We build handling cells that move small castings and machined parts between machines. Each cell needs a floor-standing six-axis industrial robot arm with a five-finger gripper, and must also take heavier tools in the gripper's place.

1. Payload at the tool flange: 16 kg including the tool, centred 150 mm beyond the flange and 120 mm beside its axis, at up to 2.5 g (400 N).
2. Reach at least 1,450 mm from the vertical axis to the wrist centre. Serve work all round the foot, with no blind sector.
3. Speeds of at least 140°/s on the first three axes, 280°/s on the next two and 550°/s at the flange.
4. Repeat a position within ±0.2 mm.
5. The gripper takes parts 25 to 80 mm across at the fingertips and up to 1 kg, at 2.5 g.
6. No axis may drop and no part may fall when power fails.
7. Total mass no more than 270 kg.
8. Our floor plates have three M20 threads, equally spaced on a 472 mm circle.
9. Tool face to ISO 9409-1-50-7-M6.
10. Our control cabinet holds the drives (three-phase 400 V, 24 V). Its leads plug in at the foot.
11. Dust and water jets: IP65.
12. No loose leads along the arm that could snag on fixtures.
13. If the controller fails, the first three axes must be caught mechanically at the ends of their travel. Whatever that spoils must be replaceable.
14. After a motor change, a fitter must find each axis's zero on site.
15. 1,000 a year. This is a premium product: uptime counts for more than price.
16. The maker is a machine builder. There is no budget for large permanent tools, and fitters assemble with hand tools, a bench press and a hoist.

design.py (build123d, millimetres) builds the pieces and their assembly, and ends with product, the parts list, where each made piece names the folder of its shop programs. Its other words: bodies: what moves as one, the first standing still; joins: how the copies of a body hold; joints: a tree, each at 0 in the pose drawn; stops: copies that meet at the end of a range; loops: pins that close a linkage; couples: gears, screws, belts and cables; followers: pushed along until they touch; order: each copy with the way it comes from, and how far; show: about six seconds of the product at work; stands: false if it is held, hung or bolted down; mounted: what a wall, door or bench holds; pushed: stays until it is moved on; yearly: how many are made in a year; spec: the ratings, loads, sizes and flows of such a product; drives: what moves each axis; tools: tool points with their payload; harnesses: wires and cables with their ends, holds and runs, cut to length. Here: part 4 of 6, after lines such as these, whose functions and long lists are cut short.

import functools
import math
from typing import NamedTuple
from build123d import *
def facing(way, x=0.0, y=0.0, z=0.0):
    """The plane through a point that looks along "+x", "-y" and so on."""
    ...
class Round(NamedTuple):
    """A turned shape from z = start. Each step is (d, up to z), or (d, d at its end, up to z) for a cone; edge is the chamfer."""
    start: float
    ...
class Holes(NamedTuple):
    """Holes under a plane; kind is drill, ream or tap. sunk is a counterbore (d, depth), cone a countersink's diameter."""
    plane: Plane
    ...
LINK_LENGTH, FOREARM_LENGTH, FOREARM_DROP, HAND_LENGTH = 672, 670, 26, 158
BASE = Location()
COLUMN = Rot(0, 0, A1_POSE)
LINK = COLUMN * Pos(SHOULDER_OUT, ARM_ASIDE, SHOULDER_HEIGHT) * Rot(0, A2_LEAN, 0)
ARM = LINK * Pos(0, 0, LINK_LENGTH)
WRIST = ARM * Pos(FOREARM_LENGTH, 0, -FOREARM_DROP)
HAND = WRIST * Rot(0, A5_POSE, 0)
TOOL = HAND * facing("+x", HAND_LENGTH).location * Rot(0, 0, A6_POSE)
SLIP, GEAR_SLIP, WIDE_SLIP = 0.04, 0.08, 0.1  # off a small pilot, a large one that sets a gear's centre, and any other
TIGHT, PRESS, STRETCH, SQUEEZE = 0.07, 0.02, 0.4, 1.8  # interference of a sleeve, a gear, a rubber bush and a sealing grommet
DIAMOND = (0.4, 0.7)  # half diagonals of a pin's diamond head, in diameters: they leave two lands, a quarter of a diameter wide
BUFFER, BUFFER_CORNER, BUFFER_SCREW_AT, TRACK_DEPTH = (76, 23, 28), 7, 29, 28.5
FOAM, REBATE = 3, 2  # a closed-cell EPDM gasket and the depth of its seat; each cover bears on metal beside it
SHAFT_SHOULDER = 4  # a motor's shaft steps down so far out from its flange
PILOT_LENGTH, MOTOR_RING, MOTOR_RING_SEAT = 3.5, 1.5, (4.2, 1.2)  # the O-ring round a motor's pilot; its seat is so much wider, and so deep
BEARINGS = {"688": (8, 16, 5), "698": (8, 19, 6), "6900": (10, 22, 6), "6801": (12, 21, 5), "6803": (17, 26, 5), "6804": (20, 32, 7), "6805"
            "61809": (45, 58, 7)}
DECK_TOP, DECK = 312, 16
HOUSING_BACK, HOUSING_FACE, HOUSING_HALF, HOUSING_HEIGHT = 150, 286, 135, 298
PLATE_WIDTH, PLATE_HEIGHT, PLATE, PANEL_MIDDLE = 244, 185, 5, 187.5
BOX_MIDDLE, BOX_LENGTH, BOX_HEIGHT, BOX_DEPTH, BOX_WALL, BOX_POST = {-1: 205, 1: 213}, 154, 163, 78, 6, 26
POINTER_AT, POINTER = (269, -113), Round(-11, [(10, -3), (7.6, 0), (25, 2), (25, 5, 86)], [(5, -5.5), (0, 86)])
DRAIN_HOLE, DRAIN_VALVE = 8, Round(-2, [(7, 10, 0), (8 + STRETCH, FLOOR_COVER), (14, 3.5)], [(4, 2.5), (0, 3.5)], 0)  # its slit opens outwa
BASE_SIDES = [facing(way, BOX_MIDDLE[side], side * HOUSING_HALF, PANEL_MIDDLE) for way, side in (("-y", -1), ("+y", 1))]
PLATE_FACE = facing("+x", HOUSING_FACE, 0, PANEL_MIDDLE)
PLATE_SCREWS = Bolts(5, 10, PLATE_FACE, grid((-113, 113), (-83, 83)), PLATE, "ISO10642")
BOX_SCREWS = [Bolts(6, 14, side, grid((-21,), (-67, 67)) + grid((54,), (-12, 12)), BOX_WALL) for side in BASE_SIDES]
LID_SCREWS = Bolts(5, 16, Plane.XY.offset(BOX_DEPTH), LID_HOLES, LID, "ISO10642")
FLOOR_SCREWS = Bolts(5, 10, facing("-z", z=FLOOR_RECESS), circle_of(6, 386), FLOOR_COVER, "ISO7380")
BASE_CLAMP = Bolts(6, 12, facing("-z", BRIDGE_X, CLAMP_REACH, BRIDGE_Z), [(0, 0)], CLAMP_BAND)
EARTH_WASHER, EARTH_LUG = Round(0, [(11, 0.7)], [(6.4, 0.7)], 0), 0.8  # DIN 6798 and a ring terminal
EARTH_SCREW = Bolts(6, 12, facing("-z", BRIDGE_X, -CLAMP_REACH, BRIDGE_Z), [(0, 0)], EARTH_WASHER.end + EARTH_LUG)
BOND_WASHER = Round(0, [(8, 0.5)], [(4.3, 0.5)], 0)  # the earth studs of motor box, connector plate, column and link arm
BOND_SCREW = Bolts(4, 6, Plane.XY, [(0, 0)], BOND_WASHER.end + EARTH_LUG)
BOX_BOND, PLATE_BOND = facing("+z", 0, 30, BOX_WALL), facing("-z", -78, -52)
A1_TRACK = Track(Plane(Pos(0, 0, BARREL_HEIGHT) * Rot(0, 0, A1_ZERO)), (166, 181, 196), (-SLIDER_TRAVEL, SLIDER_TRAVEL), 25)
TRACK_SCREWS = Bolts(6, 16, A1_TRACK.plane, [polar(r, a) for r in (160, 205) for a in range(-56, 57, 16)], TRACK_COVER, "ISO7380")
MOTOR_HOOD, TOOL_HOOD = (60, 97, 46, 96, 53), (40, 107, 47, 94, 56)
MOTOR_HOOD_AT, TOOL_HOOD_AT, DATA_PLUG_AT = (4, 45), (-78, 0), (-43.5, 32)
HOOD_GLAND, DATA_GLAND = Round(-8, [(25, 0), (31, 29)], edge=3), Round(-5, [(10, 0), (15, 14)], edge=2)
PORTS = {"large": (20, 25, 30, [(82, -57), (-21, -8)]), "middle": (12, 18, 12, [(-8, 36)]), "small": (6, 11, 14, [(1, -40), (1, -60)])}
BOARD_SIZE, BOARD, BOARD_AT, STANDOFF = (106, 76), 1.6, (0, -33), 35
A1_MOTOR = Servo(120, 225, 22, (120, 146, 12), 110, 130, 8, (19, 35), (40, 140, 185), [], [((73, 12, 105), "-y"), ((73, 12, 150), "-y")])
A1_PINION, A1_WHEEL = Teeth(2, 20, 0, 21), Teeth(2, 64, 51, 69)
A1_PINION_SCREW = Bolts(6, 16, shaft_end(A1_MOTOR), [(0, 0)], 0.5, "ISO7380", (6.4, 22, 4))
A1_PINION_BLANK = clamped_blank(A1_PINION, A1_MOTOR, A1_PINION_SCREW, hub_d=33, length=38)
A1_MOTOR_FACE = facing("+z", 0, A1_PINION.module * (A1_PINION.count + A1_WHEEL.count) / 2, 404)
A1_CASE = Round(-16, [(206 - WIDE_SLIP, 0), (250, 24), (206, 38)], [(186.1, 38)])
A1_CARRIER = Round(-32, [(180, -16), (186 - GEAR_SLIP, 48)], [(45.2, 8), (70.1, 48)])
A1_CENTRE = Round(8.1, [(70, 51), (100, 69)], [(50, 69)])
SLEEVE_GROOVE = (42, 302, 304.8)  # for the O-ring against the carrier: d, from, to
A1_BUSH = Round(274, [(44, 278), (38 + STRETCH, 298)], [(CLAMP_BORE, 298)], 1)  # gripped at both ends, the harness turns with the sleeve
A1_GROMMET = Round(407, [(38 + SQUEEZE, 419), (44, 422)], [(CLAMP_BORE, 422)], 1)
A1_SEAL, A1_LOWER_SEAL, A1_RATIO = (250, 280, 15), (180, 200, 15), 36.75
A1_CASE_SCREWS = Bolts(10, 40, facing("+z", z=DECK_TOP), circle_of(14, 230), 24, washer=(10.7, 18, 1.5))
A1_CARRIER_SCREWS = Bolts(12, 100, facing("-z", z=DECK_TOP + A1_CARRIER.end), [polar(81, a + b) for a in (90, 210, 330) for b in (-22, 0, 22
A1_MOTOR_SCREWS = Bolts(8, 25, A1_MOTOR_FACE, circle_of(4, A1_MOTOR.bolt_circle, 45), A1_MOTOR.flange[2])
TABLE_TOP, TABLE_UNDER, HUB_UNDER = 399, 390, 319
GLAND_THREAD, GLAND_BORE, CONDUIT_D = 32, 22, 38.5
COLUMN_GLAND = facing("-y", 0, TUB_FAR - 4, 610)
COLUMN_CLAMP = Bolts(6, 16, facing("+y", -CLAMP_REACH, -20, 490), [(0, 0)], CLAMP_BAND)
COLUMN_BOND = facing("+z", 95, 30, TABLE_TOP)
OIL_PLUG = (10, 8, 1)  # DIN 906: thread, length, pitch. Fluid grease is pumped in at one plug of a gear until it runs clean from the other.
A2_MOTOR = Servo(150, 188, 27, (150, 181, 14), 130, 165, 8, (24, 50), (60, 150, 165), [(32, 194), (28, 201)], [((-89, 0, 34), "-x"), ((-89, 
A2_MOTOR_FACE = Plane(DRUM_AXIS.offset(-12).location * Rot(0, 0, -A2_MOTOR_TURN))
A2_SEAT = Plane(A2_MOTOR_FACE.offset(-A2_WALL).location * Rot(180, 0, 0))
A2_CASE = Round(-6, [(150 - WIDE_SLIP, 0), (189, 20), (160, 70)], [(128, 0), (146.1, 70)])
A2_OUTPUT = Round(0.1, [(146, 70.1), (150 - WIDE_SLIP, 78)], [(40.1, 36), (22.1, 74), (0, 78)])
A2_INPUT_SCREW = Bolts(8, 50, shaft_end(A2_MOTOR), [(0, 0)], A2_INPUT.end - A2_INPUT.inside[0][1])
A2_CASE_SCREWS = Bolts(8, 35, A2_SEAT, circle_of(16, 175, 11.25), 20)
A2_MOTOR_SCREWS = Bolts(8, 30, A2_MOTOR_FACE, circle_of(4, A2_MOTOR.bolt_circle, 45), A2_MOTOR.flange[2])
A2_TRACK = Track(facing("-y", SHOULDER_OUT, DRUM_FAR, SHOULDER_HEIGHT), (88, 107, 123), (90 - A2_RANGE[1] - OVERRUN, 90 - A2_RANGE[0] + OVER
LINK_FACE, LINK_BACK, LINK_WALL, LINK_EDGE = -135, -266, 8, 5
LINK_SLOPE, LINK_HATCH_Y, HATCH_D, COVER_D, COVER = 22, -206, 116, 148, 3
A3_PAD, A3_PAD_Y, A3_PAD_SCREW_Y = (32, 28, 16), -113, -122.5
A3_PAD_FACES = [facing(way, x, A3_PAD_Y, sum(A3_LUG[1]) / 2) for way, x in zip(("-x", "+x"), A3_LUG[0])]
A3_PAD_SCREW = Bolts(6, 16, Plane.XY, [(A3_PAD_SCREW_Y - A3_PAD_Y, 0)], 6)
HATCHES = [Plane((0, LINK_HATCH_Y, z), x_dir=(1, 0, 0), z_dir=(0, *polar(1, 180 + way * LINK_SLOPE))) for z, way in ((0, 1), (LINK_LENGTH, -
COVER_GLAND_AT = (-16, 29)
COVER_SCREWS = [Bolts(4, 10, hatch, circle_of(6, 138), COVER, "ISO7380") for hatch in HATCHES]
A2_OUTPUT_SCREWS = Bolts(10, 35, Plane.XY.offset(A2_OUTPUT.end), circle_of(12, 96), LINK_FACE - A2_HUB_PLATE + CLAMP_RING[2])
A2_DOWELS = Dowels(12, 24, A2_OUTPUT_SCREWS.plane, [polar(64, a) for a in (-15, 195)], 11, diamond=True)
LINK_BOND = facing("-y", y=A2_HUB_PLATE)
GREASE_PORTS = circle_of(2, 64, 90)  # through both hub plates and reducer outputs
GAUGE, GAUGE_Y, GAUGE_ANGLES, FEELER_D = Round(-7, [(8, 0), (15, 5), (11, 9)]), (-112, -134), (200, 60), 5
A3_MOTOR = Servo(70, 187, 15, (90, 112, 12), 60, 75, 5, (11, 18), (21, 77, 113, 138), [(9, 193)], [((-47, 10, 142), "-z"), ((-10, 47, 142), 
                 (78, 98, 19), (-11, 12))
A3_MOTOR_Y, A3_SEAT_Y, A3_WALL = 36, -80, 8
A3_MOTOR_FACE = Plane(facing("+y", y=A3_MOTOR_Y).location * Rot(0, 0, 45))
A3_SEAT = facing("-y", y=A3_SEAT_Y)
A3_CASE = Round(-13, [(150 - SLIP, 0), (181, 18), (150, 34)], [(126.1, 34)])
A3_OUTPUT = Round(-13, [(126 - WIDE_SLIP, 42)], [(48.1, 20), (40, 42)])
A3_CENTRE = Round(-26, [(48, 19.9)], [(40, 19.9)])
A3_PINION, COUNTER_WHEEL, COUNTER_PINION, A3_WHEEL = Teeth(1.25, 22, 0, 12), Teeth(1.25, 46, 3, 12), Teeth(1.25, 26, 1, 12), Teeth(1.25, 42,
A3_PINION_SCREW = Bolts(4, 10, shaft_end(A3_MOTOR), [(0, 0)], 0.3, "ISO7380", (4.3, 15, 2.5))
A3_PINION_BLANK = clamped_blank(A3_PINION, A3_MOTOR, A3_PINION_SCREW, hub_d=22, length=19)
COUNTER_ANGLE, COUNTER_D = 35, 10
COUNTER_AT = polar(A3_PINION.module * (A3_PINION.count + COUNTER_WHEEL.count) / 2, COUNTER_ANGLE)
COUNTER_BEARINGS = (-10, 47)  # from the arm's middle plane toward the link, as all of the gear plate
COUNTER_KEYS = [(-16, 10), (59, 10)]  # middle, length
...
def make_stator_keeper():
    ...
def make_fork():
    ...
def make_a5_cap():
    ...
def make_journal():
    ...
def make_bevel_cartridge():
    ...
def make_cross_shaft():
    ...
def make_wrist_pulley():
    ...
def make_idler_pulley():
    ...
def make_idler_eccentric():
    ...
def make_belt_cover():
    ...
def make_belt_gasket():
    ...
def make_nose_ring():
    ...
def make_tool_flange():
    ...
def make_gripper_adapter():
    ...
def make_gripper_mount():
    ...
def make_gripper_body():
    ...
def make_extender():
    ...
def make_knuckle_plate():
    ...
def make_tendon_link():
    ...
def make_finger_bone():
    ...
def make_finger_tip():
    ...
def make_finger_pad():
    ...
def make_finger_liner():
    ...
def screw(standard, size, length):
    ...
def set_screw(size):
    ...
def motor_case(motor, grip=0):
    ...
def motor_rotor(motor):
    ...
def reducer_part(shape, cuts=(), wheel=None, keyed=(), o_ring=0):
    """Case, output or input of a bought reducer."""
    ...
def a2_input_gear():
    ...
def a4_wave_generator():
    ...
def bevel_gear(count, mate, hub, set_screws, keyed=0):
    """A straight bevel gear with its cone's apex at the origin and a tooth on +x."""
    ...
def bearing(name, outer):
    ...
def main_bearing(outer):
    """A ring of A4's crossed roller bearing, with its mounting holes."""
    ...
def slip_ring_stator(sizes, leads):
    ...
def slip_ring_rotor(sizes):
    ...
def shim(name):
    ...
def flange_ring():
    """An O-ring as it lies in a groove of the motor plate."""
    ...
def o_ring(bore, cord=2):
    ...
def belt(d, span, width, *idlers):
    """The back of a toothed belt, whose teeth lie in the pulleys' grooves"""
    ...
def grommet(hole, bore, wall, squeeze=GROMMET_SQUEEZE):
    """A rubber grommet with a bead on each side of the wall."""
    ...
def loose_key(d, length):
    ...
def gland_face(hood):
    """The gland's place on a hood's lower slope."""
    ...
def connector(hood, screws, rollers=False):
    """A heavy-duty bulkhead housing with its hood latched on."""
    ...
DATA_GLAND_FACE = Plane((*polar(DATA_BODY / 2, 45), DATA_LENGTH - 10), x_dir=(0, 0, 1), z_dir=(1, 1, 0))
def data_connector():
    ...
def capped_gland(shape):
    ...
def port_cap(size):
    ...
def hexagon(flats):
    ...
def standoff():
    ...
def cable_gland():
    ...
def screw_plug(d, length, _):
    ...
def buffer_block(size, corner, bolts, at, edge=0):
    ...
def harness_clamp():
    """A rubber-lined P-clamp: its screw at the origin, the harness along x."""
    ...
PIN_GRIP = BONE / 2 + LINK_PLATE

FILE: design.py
FINGER_PIN = Round(-PIN_GRIP - PIN_HEAD[1], [(PIN_HEAD[0], -PIN_GRIP), (PIN_D - SLIP, PIN_GRIP)], [(0, PIN_GRIP - 8), (3, PIN_GRIP)], 0)
PIN_SCREW = Round(PIN_GRIP - 6, [(3, PIN_GRIP), (PIN_HEAD[0], PIN_GRIP + PIN_HEAD[1])], edge=0)


def pin_screw():
    with BuildPart() as bolt:
        turned(PIN_SCREW)
        slab(hexagon(1.5), PIN_GRIP, PIN_SCREW.end, mode=Mode.SUBTRACT)
    return bolt.part


# ---------------------------------------------------------------- places

def on(frame, plane, z=0.0, turn=0.0):
    """The place on a plane of a link, raised along its normal and turned about it."""
    return frame * plane.location * Pos(0, 0, z) * Rot(0, 0, turn)


def half_tooth(count):
    return 180 / count


FLIP = Rot(180, 0, 0)
BOXES = [side.location for side in BASE_SIDES]
PLATE_FRONT = on(BASE, PLATE_FACE, PLATE)
HOODS = [on(BOXES[0], MOTOR_HOOD_FACE), PLATE_FRONT * Pos(*TOOL_HOOD_AT)]
DATA_PLUG = on(BOXES[1], DATA_PLUG_FACE)
BOARD_PLACE = BOXES[1] * Pos(*BOARD_AT, BOX_WALL + STANDOFF)
A1_FIXED, A1_TURNING = Pos(0, 0, DECK_TOP), COLUMN * Pos(0, 0, DECK_TOP)
A2_FIXED, A2_TURNING = on(COLUMN, A2_SEAT), on(LINK, facing("-y", y=LINK_FACE), -A2_OUTPUT.end)
A3_FIXED = on(ARM, A3_SEAT)
MOTORS = [on(COLUMN, A1_MOTOR_FACE), on(COLUMN, A2_MOTOR_FACE), on(ARM, A3_MOTOR_FACE), *[on(ARM, face) for face in WRIST_MOTOR_FACES]]
ELBOW = on(ARM, facing("-y"))
COUNTER = ELBOW * Pos(*COUNTER_AT) * Rot(0, 0, COUNTER_ANGLE + 180)
A3_ROTOR = ELBOW * Rot(0, 0, COUNTER_ANGLE + half_tooth(A3_PINION.count)) * Pos(0, 0, -A3_MOTOR_Y) * FLIP
GEAR_CASE = ELBOW * CASE_FRAME
TRACKS, A3_PADS = [(BASE, A1_TRACK), (COLUMN, A2_TRACK)], [on(LINK, face) for face in A3_PAD_FACES]
SHAFTS = on(ARM, facing("+x", z=-FOREARM_DROP))
BELT_PLANES = [toothed_span(wheel)[1] for wheel in (A4_PULLEY, A5_PULLEY)]
ROLL, PIVOT, NOSE = on(WRIST, facing("+x")), on(WRIST, facing("+y")), on(HAND, facing("+x"))
CHEEK = on(HAND, facing("+y"))
TUBE = on(ARM, CABLE_TUBE_AXIS)
TUBE_SEATS = [TUBE * Pos(0, 0, TUBE_LUGS[0] - TUBE_LUG[1]) * FLIP, TUBE * Pos(0, 0, TUBE_LUGS[1])]
LARGE_RING = on(ROLL, STATOR_SEATS[0])
STATORS = [on(WRIST, STATOR_SEATS[1]), NOSE * Pos(0, 0, A6_CASE.end) * Rot(0, 0, A6_LEAD_ANGLE + 180)]
ROTORS = [on(HAND, STATOR_SEATS[1], turn=-90), TOOL * Pos(0, 0, A6_CASE.end - HAND_LENGTH) * Rot(0, 0, FLANGE_LEAD_ANGLE + 180)]
CROSS = [on(HAND, facing("-y", x)) for x in (0, A6_BELT_SPAN)]
CROSS_TURNED = [on(WRIST, facing("-y"), turn=half_tooth(MITRE[0])), CROSS[1] * Rot(0, 0, half_tooth(MITRE[0]))]
FINGER_PLACES = [on(TOOL, plane) for plane in FINGER_PLANES]
FINGER_PINS = [*KNUCKLE_PINS, EXTENDER_PIN, TENDON_PIN]
CLAMPS = [on(BASE, BASE_CLAMP.plane), on(COLUMN, COLUMN_CLAMP.plane, turn=-90)]
GLANDS = [on(COLUMN, COLUMN_GLAND), on(LINK, HATCHES[0], COVER) * Pos(*COVER_GLAND_AT)]
O_RINGS = (203, 147)  # groove diameters on the main reducers' spigots
BONDS = [on(BOXES[0], BOX_BOND), on(on(BASE, PLATE_FACE), PLATE_BOND), on(COLUMN, COLUMN_BOND, turn=-90), on(LINK, LINK_BOND, turn=90)]
MOTOR_PULLEYS = [SHAFTS * Pos(0, up, z) for up, z in zip((-A4_BELT_SPAN, A5_BELT_SPAN), BELT_PLANES)]
WRIST_PULLEYS = [place * Pos(0, 0, -WRIST_BELT_Y) * turn for place, turn in zip(CROSS_TURNED, (BASE, FLIP))]
MITRES, BEVEL_WHEEL = [ROLL * FLIP, *CROSS_TURNED, NOSE * Pos(0, 0, A6_BELT_SPAN)], PIVOT * Rot(0, 0, half_tooth(A5_BEVEL_WHEEL[0]))
IDLER_PLACE = CROSS[0] * Pos(*IDLER_AT)
HUBS = {  # the copies that have set screws
    "A4 pulley-1": (SHAFTS, A4_PULLEY_SCREWS), "A5 pulley-1": (SHAFTS, A5_PULLEY_SCREWS), "Coupling-1": (SHAFTS, COUPLING_SCREWS),
    "A5 bevel pinion-1": (ROLL * FLIP, BEVEL_PINION_SCREWS),
    **{f"{name}-{k + 1}": (place, held) for name, places, held in (
        ("Motor pulley", MOTOR_PULLEYS, MOTOR_PULLEY_SCREWS), ("Wrist pulley", WRIST_PULLEYS, WRIST_PULLEY_SCREWS), ("Mitre gear", MITRES, MITRE_SCREWS))
       for k, place in enumerate(places)}}
SET_SCREWS = {size: [(hub, on(place, one.at(one.shaft / 2 + size))) for hub, (place, held) in HUBS.items() for one in held if one.size == size]
              for size in (3, 4)}

SCREWS = {
    "Floor cover screw": (FLOOR_SCREWS, [BASE]), "Plate screw": (PLATE_SCREWS, [BASE]), "Lid screw": (LID_SCREWS, BOXES),
    "Box screw": (BOX_SCREWS[0]._replace(plane=Plane.XY), BOXES), "Board screw": (BOARD_SCREWS, BOXES[1:]),
    "Motor connector screw": (MOTOR_HOOD_SCREWS, HOODS[:1]), "Tool connector screw": (TOOL_HOOD_SCREWS, HOODS[1:]),
    "Data connector screw": (DATA_PLUG_SCREWS, [DATA_PLUG]),
    "Earth screw": (EARTH_SCREW, [BASE]), "Base clamp screw": (BASE_CLAMP, [BASE]), "Column clamp screw": (COLUMN_CLAMP, [COLUMN]),
    "A1 case screw": (A1_CASE_SCREWS, [BASE]), "A1 carrier screw": (A1_CARRIER_SCREWS, [COLUMN]), "A1 motor screw": (A1_MOTOR_SCREWS, [COLUMN]),
    "A2 case screw": (A2_CASE_SCREWS, [COLUMN]), "A2 motor screw": (A2_MOTOR_SCREWS, [COLUMN]), "A2 output screw": (A2_OUTPUT_SCREWS, [A2_TURNING]),
    "A1 pinion screw": (A1_PINION_SCREW, MOTORS[:1]), "A2 input screw": (A2_INPUT_SCREW, MOTORS[1:2]), "A3 pinion screw": (A3_PINION_SCREW, [A3_ROTOR]),
    "Link cover screw": (COVER_SCREWS[0]._replace(plane=Plane.XY), [on(LINK, hatch) for hatch in HATCHES]),
    "A3 case screw": (A3_CASE_SCREWS, [ARM]), "A3 output screw": (A3_OUTPUT_SCREWS, [A3_FIXED]), "A3 motor screw": (A3_MOTOR_SCREWS, [ARM]),
    "Gear plate screw": (GEAR_PLATE_SCREWS, [ARM]), "Motor plate screw": (MOTOR_PLATE_SCREWS, [ARM]),
    **{f"A{axis} motor screw": (bolts, [ARM]) for axis, bolts in zip((4, 5, 6), WRIST_MOTOR_SCREWS)},
    "Bond screw": (BOND_SCREW, BONDS), "Keeper screw": (KEEPER_SCREWS, [ARM]), "Idler screw": (IDLER_SCREW, [HAND]),
    "Track screw": (TRACK_SCREWS, [BASE]), "A1 buffer screw": (A1_TRACK.screws(), [BASE]), "A2 buffer screw": (A2_TRACK.screws(), [COLUMN]),
    "A3 buffer screw": (A3_PAD_SCREW, A3_PADS), "Gear case screw": (CASE_SCREWS, [GEAR_CASE]), "Case lid screw": (CASE_LID_SCREWS, [GEAR_CASE]),
    "Ring screw": (RING_SCREWS[0]._replace(plane=Plane.XY), [on(SHAFTS, bolts.plane) for bolts in RING_SCREWS]),
    "Wrist screw": (WRIST_SCREWS, [ROLL]), "Front ring screw": (FRONT_RING_SCREWS, [ROLL]), "A4 case screw": (A4_CASE_SCREWS, [ROLL]),
    "A4 bearing screw": (A4_BEARING_SCREWS, [ROLL]), "A4 hub screw": (A4_HUB_SCREWS, [ROLL]), "Wrist body screw": (WRIST_BODY_SCREWS, [ROLL]),
    "A5 case screw": (A5_CASE_SCREWS, [WRIST]), "Stator screw": (STATOR_SCREWS, [WRIST]), "A5 cap screw": (A5_CAP_SCREWS, [CHEEK]),
    "Journal screw": (JOURNAL_SCREWS, [HAND]), "Cartridge screw": (CARTRIDGE_SCREWS, [HAND]), "Belt cover screw": (BELT_COVER_SCREWS, [HAND]),
    "Nose screw": (NOSE_SCREWS, [HAND]), "Flange screw": (FLANGE_SCREWS, [TOOL * Pos(0, 0, -HAND_LENGTH)]),
    "Adapter screw": (ADAPTER_SCREWS, [TOOL]), "Mount screw": (MOUNT_SCREWS, [TOOL]), "Gripper body screw": (PALM_SCREWS, [TOOL]),
    "Actuator screw": (ACTUATOR_SCREWS._replace(plane=Plane.XY.offset(MOUNT.start)), [TOOL]), "Tip screw": (TIP_SCREW, FINGER_PLACES)}

DOWELS = {  # sizes, frame, and the piece that they are pressed into, if any
    "A2 dowel": (A2_DOWELS, A2_TURNING, "A2 reducer output"), "A3 dowel": (A3_DOWELS, A3_FIXED, "A3 reducer output"),
    "Wrist dowel": (WRIST_DOWELS, ROLL, "Wrist housing"), "A4 hub dowel": (A4_HUB_DOWEL, ROLL, "A4 hub"),
    "Wrist body dowel": (WRIST_BODY_DOWEL, ROLL, "A4 hub"), "Fork dowel": (FORK_DOWEL, CHEEK, None),
    "Flange dowel": (FLANGE_DOWEL, TOOL, "Tool flange"),
    "Gear plate dowel": (GEAR_PLATE_DOWEL, ARM, "Forearm"), "Sleeve dowel": (SLEEVE_DOWEL, ELBOW, "Gear plate"),
    "A4 drive pin": (A4_DRIVE_PIN, ROLL, "A4 hub"), "A5 drive pin": (A5_DRIVE_PIN, CROSS[0], "Journal"), "A6 drive pin": (A6_DRIVE_PIN, TOOL, "Tool flange")}
OIL_PLUGS = [on(frame, holes.plane, -sunk) * Pos(*point) * turn for frame, holes, sunk, turn in (
    (COLUMN, A1_FILLER, 0, BASE), *[(LINK, holes, holes.depth, FLIP) for holes in LINK_FILLERS],
    *[(frame, holes, holes.sunk[1], BASE) for frame, holes in ((WRIST, WRIST_FILLER), (HAND, FORK_FILLER))]) for point in holes.points]


def diamond_pin(pins):
    shank, (x, y) = pins.length - pins.proud, (pins.d * half for half in DIAMOND)
    with BuildPart() as pin:
        turned(Round(0, [(pins.d + PRESS, shank), (pins.d - SLIP, pins.length)]))
        slab(discs(2 * pins.d) - outline([(x, 0), (0, y), (-x, 0), (0, -y)]), shank, pins.length, mode=Mode.SUBTRACT)
    return pin.part


def dowels(name):
    pins, frame, _ = DOWELS[name]
    foot = on(frame, pins.plane, pins.proud - pins.length)
    if pins.diamond:
        return each([foot * Pos(x, y) * Rot(0, 0, math.degrees(math.atan2(y, x))) for x, y in pins.points], diamond_pin(pins))
    return each([foot * Pos(*point) for point in pins.points], round_piece(Round(0, [(pins.d - pins.under, pins.length)])))


def screws(name):
    bolts, frames = SCREWS[name]
    return [on(frame, bolts.plane) * Pos(*point, bolts.under_head) * screw(bolts.standard, bolts.size, bolts.length) for frame in frames
            for point in bolts.points]


def washers(*names):
    return [on(frame, bolts.plane) * Pos(*point, bolts.grip) * flat_piece(discs(bolts.washer[1]) - discs(bolts.washer[0]), bolts.washer[2])
            for bolts, frames in map(SCREWS.get, names) for frame in frames for point in bolts.points]


def grease_ports(output):
    return Holes(Plane.XY.offset(output.end), GREASE_PORTS, 8, output.end - output.start)


def each(places, piece):
    return [place * piece for place in places]


def case_holes(bolts, top):
    return [bolts.passing(Plane.XY.offset(top), bolts.grip)]


def actuator_case():
    with BuildPart() as case:
        slab(oblong(ACTUATOR_SQUARE, ACTUATOR_SQUARE, 5), MOUNT.start - ACTUATOR_LENGTH, MOUNT.start)
        slab(oblong(12, 7, at=ACTUATOR_SOCKET[:2]), MOUNT.start - ACTUATOR_LENGTH, ACTUATOR_SOCKET[2])
        slab(discs(MOUNT.inside[0][0] - SLIP), MOUNT.start, PALM.start - 1)
        slab(discs(ACTUATOR_ROD.outside[0][0] + 0.1), ACTUATOR_ROD.start + GRIP_RANGE[0], PALM.start, mode=Mode.SUBTRACT)
        machine([ACTUATOR_SCREWS.tapped()])
    return case.part


if __name__ == "__main__":
    a1_carrier = reducer_part(A1_CARRIER, [A1_CARRIER_SCREWS.passing(facing("-z", z=A1_CARRIER.start), A1_CARRIER_SCREWS.grip)])
    a6_case = reducer_part(A6_CASE, [NOSE_SCREWS.passing(Plane.XY.offset(A6_CASE.end), 6), Holes(Plane.XY.offset(A6_CASE.end), [FORK_LEAD], LEAD_HOLE, 6)])
    counter_bearings = [COUNTER * Pos(0, 0, z) for z in COUNTER_BEARINGS]
    pinion_bearings = [ROLL * Pos(0, 0, z) for z in (PINION_TUBE.start, PINION_TUBE.end - BEARINGS["6804"][2])]
    cross_bearings = [place * Pos(0, 0, z) for place in CROSS for z in CROSS_BEARINGS]
    idler_bearings = [IDLER_PLACE * Pos(0, 0, z) for z in IDLER_BEARINGS]
    a4_bearing, wrist_bearing = SHAFTS * Pos(0, 0, BEARING_WEB[0]), ROLL * Pos(0, 0, A4_BEARING_SEAT)
    a5_bearing = SHAFTS * Pos(0, 0, A4_PULLEY.inside[0][1])
    a6_bearing, fork_bearing = ROLL * Pos(0, 0, A5_PINION_SHAFT.inside[3][1]), CROSS[0] * Pos(0, 0, JOURNAL.outside[0][1])
    flange_rings = [motor * Pos(0, slide_middle(inward), -FLANGE_GROOVE[1] / 2) for motor, inward in zip(MOTORS[3:], (*MOTOR_INWARD, 0))]
    mitre_keys = [ROLL * Pos(0, 0, -MITRE_KEY[0]), *[place * Pos(0, 0, z) for place in CROSS_TURNED for z, _ in CROSS_KEYS], MITRES[3] * Pos(0, 0, MITRE_KEY[0])]
    sides = [place * Pos(0, 0, z) for place in FINGER_PLACES for z in (BONE / 2, -PIN_GRIP)]
    pins = [place * Pos(*pin) for pin in FINGER_PINS for place in FINGER_PLACES]
    assembly = Compound(children=[
        BASE * make_base(),  # Base-1
        on(BASE, FLOOR_SCREWS.plane, -REBATE) * make_floor_gasket(),  # Floor gasket-1
        on(BASE, FLOOR_SCREWS.plane) * make_floor_cover(),  # Floor cover-1
        *screws("Floor cover screw"),  # Floor cover screw
        on(BASE, FLOOR_SCREWS.plane) * round_piece(DRAIN_VALVE),  # Drain valve-1
        on(BASE, A1_TRACK.plane) * make_stop_slider(),  # Stop slider-1
        on(BASE, A1_TRACK.plane) * make_track_cover(),  # Track cover-1
        *screws("Track screw"),  # Track screw
        *each([on(frame, track.floor) * place for frame, track in TRACKS for place in track.buffers()],
              buffer_block(BUFFER, BUFFER_CORNER, A1_TRACK.screws(), (BUFFER_SCREW_AT, 0))),  # Buffer
        *screws("A1 buffer screw"),  # A1 buffer screw
        Pos(*POINTER_AT, HOUSING_HEIGHT) * make_pointer(),  # Pointer-1
        on(BASE, PLATE_FACE, -REBATE) * make_plate_gasket(),  # Plate gasket-1
        on(BASE, PLATE_FACE) * make_connector_plate(),  # Connector plate-1
        *screws("Plate screw"),  # Plate screw
        *each([box * Pos(0, 0, REBATE - FOAM) for box in BOXES], make_box_gasket()),  # Box gasket
        BOXES[0] * make_motor_box(),  # Motor box-1
        BOXES[1] * make_data_box(),  # Data box-1
        *screws("Box screw"),  # Box screw
        *each([box * Pos(0, 0, BOX_DEPTH - REBATE) for box in BOXES], make_lid_gasket()),  # Lid gasket
        *each([box * Pos(0, 0, BOX_DEPTH) for box in BOXES], make_box_lid()),  # Box lid
        *screws("Lid screw"),  # Lid screw
        HOODS[0] * connector(MOTOR_HOOD, MOTOR_HOOD_SCREWS),  # Motor connector-1
        HOODS[1] * connector(TOOL_HOOD, TOOL_HOOD_SCREWS, rollers=True),  # Tool connector-1
        DATA_PLUG * data_connector(),  # Data connector-1
        *screws("Motor connector screw"),  # Motor connector screw
        *screws("Tool connector screw"),  # Tool connector screw
        *screws("Data connector screw"),  # Data connector screw
        *each([on(place, gland_face(hood)) for place, hood in zip(HOODS, (MOTOR_HOOD, TOOL_HOOD))], capped_gland(HOOD_GLAND)),  # Hood gland
        on(DATA_PLUG, DATA_GLAND_FACE) * capped_gland(DATA_GLAND),  # Data gland-1
        *each([PLATE_FRONT * Pos(*at) for at in PORTS["large"][3]], port_cap("large")),  # Large port cap
        *each([PLATE_FRONT * Pos(*at) for at in PORTS["middle"][3]], port_cap("middle")),  # Middle port cap
        *each([PLATE_FRONT * Pos(*at) for at in PORTS["small"][3]], port_cap("small")),  # Small port cap
        *each([BOXES[1] * Pos(*at, BOX_WALL) for at in BOARD_POSTS], standoff()),  # Standoff
        BOARD_PLACE * make_resolver_board(),  # Resolver board-1
        *screws("Board screw"),  # Board screw
        *each(CLAMPS, harness_clamp()),  # Harness clamp
        on(BASE, EARTH_SCREW.plane) * round_piece(EARTH_WASHER),  # Earth lock washer-1
        *screws("Earth screw"),  # Earth screw
        *each(BONDS, round_piece(BOND_WASHER)),  # Bond lock washer
        *screws("Bond screw"),  # Bond screw
        *screws("Base clamp screw"),  # Base clamp screw
        *screws("Column clamp screw"),  # Column clamp screw

        A1_FIXED * reducer_part(A1_CASE, case_holes(A1_CASE_SCREWS, A1_CASE_SCREWS.grip), o_ring=O_RINGS[0]),  # A1 reducer case-1
        A1_TURNING * a1_carrier,  # A1 reducer carrier-1
        A1_TURNING * Rot(0, 0, half_tooth(A1_WHEEL.count)) * reducer_part(A1_CENTRE, wheel=A1_WHEEL),  # A1 centre gear-1
        A1_FIXED * Pos(0, 0, -3) * o_ring(O_RINGS[0]),  # Large O-ring-1
        *screws("A1 case screw"),  # A1 case screw
        *washers("A1 case screw"),  # Sealing washer
        *screws("A1 carrier screw"),  # A1 carrier screw
        COLUMN * make_column(),  # Column-1
        COLUMN * Pos(0, 0, HUB_UNDER) * ring(*A1_SEAL),  # A1 lip seal-1
        A1_FIXED * Pos(0, 0, -DECK - A1_LOWER_SEAL[2]) * ring(*A1_LOWER_SEAL),  # A1 lower lip seal-1
        COLUMN * make_a1_cable_sleeve(),  # A1 cable sleeve-1
        COLUMN * round_piece(A1_BUSH),  # Sleeve bush-1
        COLUMN * round_piece(A1_GROMMET),  # Sleeve grommet-1
        COLUMN * Pos(0, 0, sum(SLEEVE_GROOVE[1:]) / 2) * o_ring(SLEEVE_GROOVE[0]),  # Sleeve O-ring-1
        MOTORS[0] * Pos(0, 0, -MOTOR_RING_SEAT[1] / 2) * o_ring(A1_MOTOR.pilot, MOTOR_RING),  # A1 pilot O-ring-1
        MOTORS[0] * motor_case(A1_MOTOR),  # A1 motor-1
        MOTORS[0] * motor_rotor(A1_MOTOR),  # A1 rotor-1
        MOTORS[0] * Pos(0, 0, -SHAFT_SHOULDER - A1_PINION_BLANK.end) * make_a1_pinion(),  # A1 pinion-1
        *washers("A1 pinion screw"),  # A1 pinion washer
        *screws("A1 pinion screw"),  # A1 pinion screw
        *screws("A1 motor screw"),  # A1 motor screw
        *each(OIL_PLUGS, screw_plug(*OIL_PLUG)),  # Oil plug
        *each(GLANDS, cable_gland()),  # Harness gland
        GLANDS[1] * Pos(0, 0, -COVER - 5) * flat_piece(hexagon(38) - discs(GLAND_THREAD), 5),  # Gland nut-1

        A2_FIXED * reducer_part(A2_CASE, [*case_holes(A2_CASE_SCREWS, A2_CASE_SCREWS.grip), A2_MARK], o_ring=O_RINGS[1]),  # A2 reducer case-1
        A2_TURNING * reducer_part(A2_OUTPUT, [A2_OUTPUT_SCREWS.tapped(), A2_DOWELS.seats(), grease_ports(A2_OUTPUT)]),  # A2 reducer output-1
        A2_FIXED * a2_input_gear(),  # A2 input gear-1
        *each([A2_FIXED * Pos(0, 0, -3), A3_FIXED * Pos(0, 0, -3), ELBOW * Pos(0, 0, GEAR_PLATE_RING)], o_ring(O_RINGS[1])),  # O-ring
        *screws("A2 case screw"),  # A2 case screw
        *screws("A2 output screw"),  # A2 output screw
        on(LINK, LINK_BOND) * make_clamp_ring(),  # Clamp ring-1
        *dowels("A2 dowel"),  # A2 dowel
        MOTORS[1] * Pos(0, 0, -MOTOR_RING_SEAT[1] / 2) * o_ring(A2_MOTOR.pilot, MOTOR_RING),  # A2 pilot O-ring-1
        MOTORS[1] * motor_case(A2_MOTOR),  # A2 motor-1
        MOTORS[1] * motor_rotor(A2_MOTOR),  # A2 rotor-1
        *screws("A2 input screw"),  # A2 input screw
        *screws("A2 motor screw"),  # A2 motor screw
        *screws("A2 buffer screw"),  # A2 buffer screw
        LINK * make_link_arm(),  # Link arm-1
        *each(A3_PADS, buffer_block(A3_PAD, 2, A3_PAD_SCREW, *A3_PAD_SCREW.points, 1.5)),  # A3 buffer
        *screws("A3 buffer screw"),  # A3 buffer screw
        *each([on(LINK, hatch, -REBATE) for hatch in HATCHES], make_cover_gasket()),  # Cover gasket
        on(LINK, HATCHES[0]) * make_shoulder_cover(),  # Shoulder cover-1
        on(LINK, HATCHES[1]) * make_elbow_cover(),  # Elbow cover-1
        *screws("Link cover screw"),  # Link cover screw
        *each([on(LINK, face) for face in GAUGE_FACES], round_piece(GAUGE)),  # Gauge cartridge

        A3_FIXED * reducer_part(A3_CASE, case_holes(A3_CASE_SCREWS, A3_CASE_SCREWS.grip), o_ring=O_RINGS[1]),  # A3 reducer case-1
        A3_FIXED * reducer_part(A3_OUTPUT, [A3_OUTPUT_SCREWS.tapped(), A3_DOWELS.seats(), grease_ports(A3_OUTPUT)]),  # A3 reducer output-1
        A3_FIXED * Rot(0, 0, COUNTER_ANGLE + half_tooth(A3_WHEEL.count)) * reducer_part(A3_CENTRE, wheel=A3_WHEEL),  # A3 centre gear-1
        *screws("A3 case screw"),  # A3 case screw
        *screws("A3 output screw"),  # A3 output screw
        *dowels("A3 dowel"),  # A3 dowel
        A3_FIXED * Pos(0, 0, A3_OUTPUT.end) * ring(*A3_SEAL),  # A3 lip seal-1
        ARM * make_forearm(),  # Forearm-1
        ELBOW * make_gear_plate(),  # Gear plate-1
        *screws("Gear plate screw"),  # Gear plate screw
        *dowels("Gear plate dowel"),  # Gear plate dowel
        ELBOW * Rot(0, 0, GAUGE_ANGLES[1]) * make_a3_cable_sleeve(),  # A3 cable sleeve-1
        *dowels("Sleeve dowel"),  # Sleeve dowel
        ELBOW * round_piece(A3_BUSH),  # Harness bush-1
        ELBOW * round_piece(A3_GUARD),  # Bell mouth-1
        GEAR_CASE * make_gear_case(),  # Gear case-1
        *screws("Gear case screw"),  # Gear case screw
        GEAR_CASE * make_gear_case_lid(),  # Gear case lid-1
        *screws("Case lid screw"),  # Case lid screw

        GEAR_CASE * Pos(0, 0, (CASE_COLLAR[2] - CASE_GROOVE[1] + A3_MOTOR_Y - PILOT_LENGTH) / 2) * o_ring(*CASE_RING),  # Case O-ring-1
        COUNTER * make_countershaft(),  # Countershaft-1
        *each(counter_bearings, bearing("6900", False)),  # Bearing 6900 inner
        *each(counter_bearings, bearing("6900", True)),  # Bearing 6900 outer
        *each([COUNTER * Pos(0, 0, middle) for middle, _ in COUNTER_KEYS], loose_key(COUNTER_D, COUNTER_KEYS[0][1])),  # Key 3x10
        COUNTER * Pos(0, 0, COUNTER_BEARINGS[0]) * FLIP * make_counter_wheel(),  # Counter wheel-1
        COUNTER * Pos(0, 0, GEAR_ROOM_FLOOR) * make_counter_pinion(),  # Counter pinion-1
        MOTORS[2] * motor_case(A3_MOTOR, A3_MOTOR_SCREWS.grip),  # A3 motor-1
        A3_ROTOR * motor_rotor(A3_MOTOR),  # A3 rotor-1
        A3_ROTOR * Pos(0, 0, -SHAFT_SHOULDER - A3_PINION_BLANK.end) * make_a3_pinion(),  # A3 pinion-1
        *washers("A3 pinion screw"),  # A3 pinion washer
        *screws("A3 pinion screw"),  # A3 pinion screw
        *screws("A3 motor screw"),  # A3 motor screw
        on(ARM, GROMMETS["side"][0]) * grommet(*GROMMETS["side"][1:]),  # Side grommet-1
        on(ARM, GROMMETS["pocket"][0]) * grommet(*GROMMETS["pocket"][1:]),  # Pocket grommet-1
        TUBE * make_cable_tube(),  # Cable tube-1
        *each(TUBE_SEATS, grommet(TUBE_HOLE, CABLE_TUBE.outside[0][0] - STRETCH, TUBE_LUG[1], TUBE_SQUEEZE)),  # Tube grommet

        ARM * make_motor_plate(),  # Motor plate-1
        *screws("Motor plate screw"),  # Motor plate screw
        *each(flange_rings, flange_ring()),  # Motor O-ring
        *each(MOTORS[3:], motor_case(WRIST_MOTOR)),  # Wrist motor
        *each(MOTORS[3:], motor_rotor(WRIST_MOTOR)),  # Wrist rotor
        *each([on(ARM, bolts.plane, -NUT_FRAME[2]) for bolts in WRIST_MOTOR_SCREWS[:2]], make_nut_frame()),  # Nut frame
        *screws("A4 motor screw"),  # A4 motor screw
        *screws("A5 motor screw"),  # A5 motor screw
        *screws("A6 motor screw"),  # A6 motor screw
        *washers("A4 motor screw", "A5 motor screw", "A6 motor screw"),  # Motor washer
        *each(MOTOR_PULLEYS, make_motor_pulley()),  # Motor pulley
        SHAFTS * Pos(0, 0, BELT_PLANES[0] + 1) * Rot(0, 0, -90) * belt(ARM_PULLEY_D, A4_BELT_SPAN, ARM_BELT_WIDTH),  # A4 belt-1
        SHAFTS * Pos(0, 0, BELT_PLANES[1] + 1) * Rot(0, 0, 90) * belt(ARM_PULLEY_D, A5_BELT_SPAN, ARM_BELT_WIDTH),  # A5 belt-1
        SHAFTS * make_a4_pulley(),  # A4 pulley-1
        SHAFTS * make_a5_pulley(),  # A5 pulley-1
        SHAFTS * make_coupling(),  # Coupling-1
        SHAFTS * Pos(0, 0, A6_SHAFT_KEY[0]) * loose_key(11, A6_SHAFT_KEY[1]),  # Key 4x10-1
        SHAFTS * make_a4_shaft(),  # A4 shaft-1
        SHAFTS * make_a5_shaft(),  # A5 shaft-1
        SHAFTS * make_a6_shaft(),  # A6 shaft-1
        SHAFTS * make_a4_steady_ring(),  # A4 steady ring-1
        SHAFTS * make_a5_steady_ring(),  # A5 steady ring-1
        SHAFTS * make_a6_steady_ring(),  # A6 steady ring-1
        *each([on(ARM, hole.plane) for hole in BELT_PORTS], screw_plug(*BELT_PLUG)),  # Belt port plug
        a4_bearing * bearing("6805", False),  # Bearing 6805 inner-1
        a4_bearing * bearing("6805", True),  # Bearing 6805 outer-1
        *washers("Keeper screw"),  # Keeper washer
        *screws("Keeper screw"),  # Keeper screw
        a5_bearing * bearing("6803", False),  # Bearing 6803 inner-1
        a5_bearing * bearing("6803", True),  # Bearing 6803 outer-1
        *screws("Ring screw"),  # Ring screw
        *[place * set_screw(4) for _, place in SET_SCREWS[4]],  # Set screw M4

        ROLL * make_wrist_housing(),  # Wrist housing-1
        *screws("Wrist screw"),  # Wrist screw
        *dowels("Wrist dowel"),  # Wrist dowel
        ROLL * reducer_part(A4_CASE, case_holes(A4_CASE_SCREWS, A4_SEAT)),  # A4 reducer case-1
        ROLL * reducer_part(A4_OUTPUT, [A4_HUB_SCREWS.tapped(), A4_HUB_DOWEL.mates(facing("-z", z=A4_OUTPUT.end))]),  # A4 reducer output-1
        ROLL * a4_wave_generator(),  # A4 wave generator-1
        *screws("A4 case screw"),  # A4 case screw
        wrist_bearing * main_bearing(False),  # A4 bearing inner-1
        wrist_bearing * main_bearing(True),  # A4 bearing outer-1
        *screws("A4 bearing screw"),  # A4 bearing screw
        LARGE_RING * slip_ring_stator(LARGE_SLIP_RING, LARGE_LEADS),  # Large slip ring stator-1
        LARGE_RING * slip_ring_rotor(LARGE_SLIP_RING),  # Large slip ring rotor-1
        ROLL * make_front_ring(),  # Front ring-1
        ROLL * Pos(0, 0, WRIST_HOUSING.end) * ring(*A4_SEAL),  # A4 lip seal-1
        *screws("Front ring screw"),  # Front ring screw
        ROLL * make_a4_hub(),  # A4 hub-1
        *screws("A4 hub screw"),  # A4 hub screw
        *dowels("A4 hub dowel"),  # A4 hub dowel
        *dowels("A4 drive pin"),  # A4 drive pin
        ROLL * make_pinion_tube(),  # Pinion tube-1
        *each(pinion_bearings, bearing("6804", False)),  # Bearing 6804 inner
        *each(pinion_bearings, bearing("6804", True)),  # Bearing 6804 outer
        ROLL * make_a5_pinion_shaft(),  # A5 pinion shaft-1
        ROLL * make_a6_pinion_shaft(),  # A6 pinion shaft-1
        ROLL * Pos(0, 0, PINION_TUBE.inside[1][1]) * ring(*A5_PINION_SEAL),  # A5 pinion lip seal-1
        ROLL * Pos(0, 0, A5_PINION_SHAFT.inside[1][1]) * ring(*A6_PINION_SEAL),  # A6 pinion lip seal-1
        a6_bearing * bearing("688", False),  # Bearing 688 inner-1
        a6_bearing * bearing("688", True),  # Bearing 688 outer-1
        ROLL * Pos(0, 0, A5_PINION_SHAFT.start) * ring(*NEEDLE_BEARING),  # Needle bearing-1
        ROLL * FLIP * bevel_gear(*A5_BEVEL_PINION, BEVEL_PINION_SCREWS),  # A5 bevel pinion-1
        BEVEL_WHEEL * bevel_gear(*A5_BEVEL_WHEEL, [], 12),  # A5 bevel wheel-1
        *each(MITRES, bevel_gear(*MITRE, MITRE_SCREWS, MITRE_BORE)),  # Mitre gear
        ROLL * FLIP * shim("Bevel pinion shim"),  # Bevel pinion shim-1
        BEVEL_WHEEL * shim("Bevel wheel shim"),  # Bevel wheel shim-1
        *each(MITRES, shim("Mitre shim")),  # Mitre shim
        *[place * set_screw(3) for _, place in SET_SCREWS[3]],  # Set screw M3
        *each(mitre_keys, loose_key(MITRE_BORE, MITRE_KEY[1])),  # Key 2x10
        BEVEL_WHEEL * Pos(0, 0, A5_INPUT_KEY[1]) * loose_key(*A5_INPUT_KEY[::2]),  # Key 4x8-1
        WRIST * make_wrist_body(),  # Wrist body-1
        *screws("Wrist body screw"),  # Wrist body screw
        *dowels("Wrist body dowel"),  # Wrist body dowel
        PIVOT * reducer_part(A5_CASE, case_holes(A5_CASE_SCREWS, A5_CASE.end)),  # A5 reducer case-1
        CHEEK * reducer_part(A5_OUTPUT, [A5_CAP_SCREWS.tapped(), FORK_DOWEL.seats()]),  # A5 reducer output-1
        BEVEL_WHEEL * reducer_part(A5_INPUT, keyed=A5_INPUT_KEY),  # A5 wave generator-1
        *screws("A5 case screw"),  # A5 case screw
        fork_bearing * bearing("61809", False),  # Bearing 61809 inner-1
        fork_bearing * bearing("61809", True),  # Bearing 61809 outer-1
        *each(STATORS, slip_ring_stator(SMALL_SLIP_RING, SMALL_LEADS)),  # Slip ring stator
        *each(ROTORS, slip_ring_rotor(SMALL_SLIP_RING)),  # Slip ring rotor
        on(WRIST, STATOR_SCREWS.plane) * make_stator_keeper(),  # Stator keeper-1
        *screws("Stator screw"),  # Stator screw

        HAND * make_fork(),  # Fork-1
        CHEEK * make_a5_cap(),  # A5 cap-1
        *screws("A5 cap screw"),  # A5 cap screw
        *dowels("Fork dowel"),  # Fork dowel
        CROSS[0] * make_journal(),  # Journal-1
        *dowels("A5 drive pin"),  # A5 drive pin
        CROSS[1] * make_bevel_cartridge(),  # Bevel cartridge-1
        *screws("Journal screw"),  # Journal screw
        *screws("Cartridge screw"),  # Cartridge screw
        *each(cross_bearings, bearing("698", False)),  # Bearing 698 inner
        *each(cross_bearings, bearing("698", True)),  # Bearing 698 outer
        *each(CROSS_TURNED, make_cross_shaft()),  # Cross shaft
        *each([place * Pos(0, 0, CROSS_SEAL_AT) for place in CROSS], ring(*CROSS_SEAL)),  # Cross shaft lip seal
        *each(WRIST_PULLEYS, make_wrist_pulley()),  # Wrist pulley
        CROSS[0] * Pos(0, 0, -WRIST_BELT_Y - WRIST_BELT_WIDTH / 2) * belt(WRIST_PULLEY_D, A6_BELT_SPAN, WRIST_BELT_WIDTH, (*IDLER_AT, IDLER_D)),  # A6 belt-1
        IDLER_PLACE * make_idler_eccentric(),  # Idler eccentric-1
        *each(idler_bearings, bearing("6801", False)),  # Bearing 6801 inner
        *each(idler_bearings, bearing("6801", True)),  # Bearing 6801 outer
        IDLER_PLACE * make_idler_pulley(),  # Idler pulley-1
        *washers("Idler screw"),  # Idler washer
        *screws("Idler screw"),  # Idler screw
        on(HAND, BELT_COVER_SCREWS.plane, -REBATE) * make_belt_gasket(),  # Belt gasket-1
        on(HAND, BELT_COVER_SCREWS.plane) * make_belt_cover(),  # Belt cover-1
        *screws("Belt cover screw"),  # Belt cover screw
        NOSE * a6_case,  # A6 reducer case-1
        TOOL * Pos(0, 0, -HAND_LENGTH) * reducer_part(A6_OUTPUT, [FLANGE_SCREWS.tapped(), FLANGE_DOWEL.mates(facing("-z", z=A6_OUTPUT.end))]),  # A6 reducer output-1
        NOSE * reducer_part(A6_INPUT, keyed=(MITRE_BORE, A6_BELT_SPAN + MITRE_KEY[0], MITRE_KEY[1])),  # A6 wave generator-1
        NOSE * make_nose_ring(),  # Nose ring-1
        *screws("Nose screw"),  # Nose screw
        TOOL * make_tool_flange(),  # Tool flange-1
        *screws("Flange screw"),  # Flange screw
        *dowels("Flange dowel"),  # Flange dowel
        *dowels("A6 drive pin"),  # A6 drive pin

        TOOL * Pos(*FLANGE_CIRCLE[0], -6) * round_piece(Round(0, [(6, 12)])),  # Flange pin-1
        TOOL * make_gripper_adapter(),  # Gripper adapter-1
        *screws("Adapter screw"),  # Adapter screw
        TOOL * make_gripper_mount(),  # Gripper mount-1
        *screws("Mount screw"),  # Mount screw
        TOOL * actuator_case(),  # Grip actuator-1
        TOOL * round_piece(ACTUATOR_ROD),  # Actuator rod-1
        *screws("Actuator screw"),  # Actuator screw
        TOOL * make_gripper_body(),  # Gripper body-1
        *screws("Gripper body screw"),  # Gripper body screw
        TOOL * round_piece(GUIDE_BUSH),  # Guide bush-1
        TOOL * Pos(0, 0, GUIDE_END) * ring(*STEM_WIPER),  # Stem wiper-1
        TOOL * make_extender(),  # Extender-1
        *each(sides, make_knuckle_plate()),  # Knuckle plate
        *each(sides, make_tendon_link()),  # Tendon link
        *each(FINGER_PLACES, make_finger_bone()),  # Finger bone
        *each(FINGER_PLACES, make_finger_tip()),  # Finger tip
        *each(FINGER_PLACES, make_finger_liner()),  # Finger liner
        *each(FINGER_PLACES, make_finger_pad()),  # Finger pad
        *screws("Tip screw"),  # Tip screw
        *each(pins, round_piece(FINGER_PIN)),  # Finger pin
        *each(pins, pin_screw()),  # Pin screw
    ])


# ---------------------------------------------------------------- the product

def spot(frame, *point):
    return [round(v, 4) for v in (frame * Pos(*point)).position]


def toward(frame, *vector):
    return [round(b - a, 6) for a, b in zip(frame.position, (frame * Pos(*(vector or (0, 0, 1)))).position)]


def copies(*names):
    """Names of copies: all of a set of screws or dowels, (name, numbers...) for some of a piece, else the only one."""
    found = []
    for name in names:
        if isinstance(name, tuple):
            found += [f"{name[0]}-{k}" for k in name[1:]]
        elif name in SCREWS:
            found += [f"{name}-{k + 1}" for k in range(len(SCREWS[name][0].points) * len(SCREWS[name][1]))]
        elif name in DOWELS:
            found += [f"{name}-{k + 1}" for k in range(len(DOWELS[name][0].points))]
        else:
            found.append(name if name.startswith("@") else f"{name}-1")
    return found


def first(name, count, after=0):
    return (name, *range(after + 1, after + count + 1))


def rings(size, *numbers):
    return [(f"Bearing {size} {side}", *(numbers or [1])) for side in ("inner", "outer")]


def put(frame, travel, *names):
    """A step of assembly along a frame's z; a negative travel comes from below."""
    step = {"put": copies(*names)}
    return step | {"from": toward(frame, 0, 0, math.copysign(1, travel)), "travel": abs(travel)} if travel else step


def sideways(frame):
    return frame * Rot(0, 90, 0)


def set_screws(*hubs):
    """The names and places of the set screws in these copies."""
    return [(f"Set screw M{size}-{k + 1}", place) for size, found in SET_SCREWS.items() for k, (hub, place) in enumerate(found) if hub in hubs]


def tighten(hub, travel=8):
    return [{"put": [name], "from": toward(place), "travel": travel} for name, place in set_screws(*copies(hub))]


def group(name, begin, *steps):
    return {"group": name, "steps": [{"put": copies(*begin)}, *steps]}


def hinge(name, parent, frame, moves=None, **more):
    return {"name": name, "type": "hinge", "on": parent, "moves": moves or name, "at": spot(frame, 0, 0, 0), "axis": toward(frame), **more}


def joined(kind, *pairs):
    return [[*copies(*pair), kind] for pair in pairs]


def couple(follows, drive, ratio, *between, **more):
    return {"follows": follows, "drive": drive, "between": copies(*between), **({"ratio": ratio} if ratio else {}), **more}


ORANGE, AMBER, GREY, WHITE, GREEN = "#d07a2a paint", "#d07e1c paint", "#8a8a88 paint", "#f2f0ea paint", "#c2dd8a plastic"
CAST, BAR, SHEET, STEEL, GEAR_STEEL, NBR = "aluminium A356", "aluminium 6061-T6", "aluminium 5052-H32", "steel C45", "alloy steel 42CrMo4", "rubber NBR"
MADE = {
    ("ductile iron", ORANGE): ["Base"],
    (CAST, ORANGE): ["Motor box", "Data box", "Link arm", "Forearm", "Fork"],
    (CAST, AMBER): ["Column", "Wrist body"],
    (CAST, "aluminium"): ["Gear plate"],
    (BAR, ORANGE): ["Motor plate", "Wrist housing", "Front ring", "A5 cap", "Nose ring"],
    (BAR, AMBER): ["A4 hub"],
    (BAR, "aluminium"): ["A1 cable sleeve", "Motor pulley", "A5 pulley", "Wrist pulley", "Pinion tube", "Journal",
                         "Bevel cartridge", "Gear case", "Gear case lid"],
    (SHEET, GREY): ["Connector plate", "Box lid"],
    (SHEET, ORANGE): ["Floor cover", "Shoulder cover", "Elbow cover", "Belt cover"],
    (SHEET, AMBER): ["Stator keeper"],
    (STEEL, GREY): ["Pointer"],
    (STEEL, "steel"): ["A3 cable sleeve", "Coupling", "Idler eccentric", "Idler pulley", "A4 pulley"],
    (STEEL, "zinc steel"): ["Stop slider"],
    ("structural steel S355", "zinc steel"): ["Nut frame", "Track cover", "Clamp ring"],
    (GEAR_STEEL, "steel"): ["A1 pinion", "A3 pinion", "Counter wheel", "Counter pinion", "Countershaft", "A4 shaft", "A5 shaft", "A6 shaft",
                            "A5 pinion shaft", "Cross shaft"],
    ("case-hardening steel 16MnCr5", "steel"): ["A6 pinion shaft"],
    (GEAR_STEEL, ORANGE): ["Tool flange"],
    (NBR, "black rubber"): ["Finger liner"],
    (NBR, "#f2f0ea plastic"): ["Finger pad"],
    ("PA6", "#f2f0ea plastic"): ["A4 steady ring", "A5 steady ring", "A6 steady ring", "Cable tube"],
    ("foam", "black rubber"): ["Floor gasket", "Plate gasket", "Box gasket", "Lid gasket", "Cover gasket", "Belt gasket"],
    ("FR4", "green"): ["Resolver board"],
    (BAR, "#1f5230 paint"): ["Gripper adapter"],
    (BAR, "#1b3440 paint"): ["Gripper mount"],
    (BAR, WHITE): ["Gripper body", "Extender", "Finger bone"],
    (SHEET, WHITE): ["Knuckle plate", "Tendon link"],
    ("PA6-GF30", "#f2f0ea plastic"): ["Finger tip"]}
# Bought units: name, finish, material, and the grams of each part.
UNITS = [
    ("AC servo motor 120 mm, 400 V 2.3 kW, 7 Nm, 3200 rpm, with shaft seal, resolver, temperature sensor and 24 V brake", GREY, "steel",
     {"A1 motor": 6900, "A1 rotor": 2600}),
    ("AC servo motor 150 mm, 400 V 3.3 kW, 10 Nm, 3200 rpm, with shaft seal, resolver, temperature sensor and 24 V brake", GREY, "steel",
     {"A2 motor": 9200, "A2 rotor": 3600}),
    ("AC servo motor 70 mm, 400 V 1 kW, 2.8 Nm, 3300 rpm, with shaft seal, resolver, temperature sensor and 24 V brake", GREY, "steel",
     {"A3 motor": 3000, "A3 rotor": 800}),
    ("AC servo motor 70 mm, 400 V 0.8 kW, 1.3 Nm, 6000 rpm, with shaft seal, resolver, temperature sensor and 24 V brake", GREY, "steel",
     {"Wrist motor": 2400, "Wrist rotor": 800}),
    ("hollow cycloidal reducer size 100C, 36.75:1, 980 Nm, with main bearings and centre gear m2 z64", "steel", "steel",
     {"A1 reducer case": 5800, "A1 reducer carrier": 11900, "A1 centre gear": 1800}),
    ("cycloidal reducer size 100N, 121:1, 1000 Nm, with main bearings, output seal, zero notch and input gear", "steel", "steel",
     {"A2 reducer case": 3100, "A2 reducer output": 8200, "A2 input gear": 400}),
    ("hollow cycloidal reducer size 27C, 36.57:1, 265 Nm, with main bearings, output seal and centre gear m1.25 z42", "steel", "steel",
     {"A3 reducer case": 3100, "A3 reducer output": 4600, "A3 centre gear": 320}),

    ("hollow strain wave reducer size 25, 110 x 50, 100:1, 87 Nm, with input bearings, for a separate output bearing", "steel", "steel",
     {"A4 reducer case": 700, "A4 reducer output": 900, "A4 wave generator": 200}),
    ("sealed crossed roller bearing 55 x 120 x 15 with mounting holes, C 20 kN, C0 29 kN", "steel", "steel", {"A4 bearing inner": 360, "A4 bearing outer": 620}),
    ("sealed strain wave reducer size 25, 110 x 52, 80:1, 82 Nm, with crossed roller bearing for 156 Nm and input shaft", "steel", "steel",
     {"A5 reducer case": 950, "A5 reducer output": 950, "A5 wave generator": 95}),
    ("sealed strain wave reducer size 20, 93 x 45.5, 50:1, 33 Nm, with crossed roller bearing for 91 Nm and input shaft", "steel", "steel",
     {"A6 reducer case": 500, "A6 reducer output": 450, "A6 wave generator": 30}),
    ("sealed through-bore slip ring 94 x 126, 4 ways, 48 V 2 A, with stator lug and drive hole", "black plastic", "PBT-GF30",
     {"Large slip ring stator": 90, "Large slip ring rotor": 70}),
    ("sealed through-bore slip ring 48 x 72, 4 ways, 48 V 2 A, with stator lug, drive hole and O-rings in bore and rim", "black plastic", "PBT-GF30",
     {"Slip ring stator": 30, "Slip ring rotor": 25}),
    ("captive linear stepper actuator NEMA 17, 24 V 1 A, 450 N, self-locking lead screw", "blackened steel", "steel",
     {"Grip actuator": 260, "Actuator rod": 10}),
    ("ball bearing 61809-2RS 45 x 58 x 7", "steel", "steel", {"Bearing 61809 inner": 18, "Bearing 61809 outer": 22}),
    ("needle bearing HK0808 8 x 12 x 8", "steel", "steel", {"Needle bearing": 3}),
    ("dry-running polymer plain bush 10 x 12 x 20", "#f2f0ea plastic", "acetal", {"Guide bush": 1}),
    ("rod wiper with sealing lip 10 x 16 x 4", "black rubber", NBR, {"Stem wiper": 1}),
    ("bevel gear m1.5 z18, 1:1, hardened and ground", "steel", "steel", {"Mitre gear": 22}),
    ("bevel gear m1.5 z24, 3:4, hardened and ground", "steel", "steel", {"A5 bevel pinion": 70}),
    ("bevel gear m1.5 z32, 3:4, hardened and ground", "steel", "steel", {"A5 bevel wheel": 85}),
    ("toothed belt HTD 315-5M-10", "black rubber", "rubber CR", {"A4 belt": 12}),
    ("toothed belt HTD 360-5M-10", "black rubber", "rubber CR", {"A5 belt": 14}),
    ("toothed belt HTD 290-5M-9", "black rubber", "rubber CR", {"A6 belt": 10}),
    ("radial shaft seal DIN 3760 250 x 280 x 15", "black rubber", NBR, {"A1 lip seal": 290}),
    ("radial shaft seal DIN 3760 180 x 200 x 15", "black rubber", NBR, {"A1 lower lip seal": 150}),
    ("radial shaft seal DIN 3760 38 x 50 x 7", "black rubber", NBR, {"A3 lip seal": 11}),
    ("radial shaft seal 22 x 30 x 4", "black rubber", NBR, {"A5 pinion lip seal": 2.5}),
    ("radial shaft seal 8 x 12 x 3", "black rubber", NBR, {"A6 pinion lip seal": 0.4}),
    ("radial shaft seal 10 x 16 x 4", "black rubber", NBR, {"Cross shaft lip seal": 1}),
    ("radial shaft seal 110 x 122 x 6", "black rubber", NBR, {"A4 lip seal": 25}),
    ("crush block 76 x 23 x 28, pre-crushed aluminium honeycomb 30 MPa in a polyurethane skin", "black rubber", "aluminium", {"Buffer": 22}),
    ("crush block 32 x 28 x 16, pre-crushed aluminium honeycomb 40 MPa in a polyurethane skin", "#d07a2a plastic", "aluminium", {"A3 buffer": 7}),
    ("bonded sealing washer 10.7 x 18 x 1.5", "zinc steel", "steel", {"Sealing washer": 1.5}),
    ("bonded sealing washer 5.7 x 10 x 1", "zinc steel", "steel", {"Motor washer": 0.35}),
    ("O-ring 72 x 1.5, NBR 70", "black rubber", NBR, {"Motor O-ring": 0.5}),
    ("hardened thick washer 6.4 x 22 x 4, 40 to 45 HRC", "blackened steel", "steel", {"A1 pinion washer": 11}),
    ("hardened thick washer 4.3 x 15 x 2.5, 40 to 45 HRC", "blackened steel", "steel", {"A3 pinion washer": 3.2}),
    ("large washer 5.3 x 25 x 1.5", "zinc steel", "steel", {"Keeper washer": 5.5}),
    ("split multi-hole sealing grommet 38, for 15 cables", "black rubber", NBR, {"Sleeve grommet": 12}),
    ("split multi-hole cable bush 38, for 15 cables", "black rubber", NBR, {"Sleeve bush": 18}),
    ("split flared cable bush 26 x 12.5", "black rubber", NBR, {"Harness bush": 13}),
    ("split bell-mouth cable bush 34 x 31", "black rubber", "TPU", {"Bell mouth": 6}),
    ("split multi-hole sealing grommet 26, for 6 cables", "black rubber", NBR, {"Side grommet": 8}),
    ("split multi-hole sealing grommet 22, for 2 cables", "black rubber", NBR, {"Pocket grommet": 6}),
    ("grommet 24 x 18 for a 10 mm wall", "black rubber", NBR, {"Tube grommet": 4}),
    ("push-in slit drain valve 8", "black rubber", NBR, {"Drain valve": 0.5}),
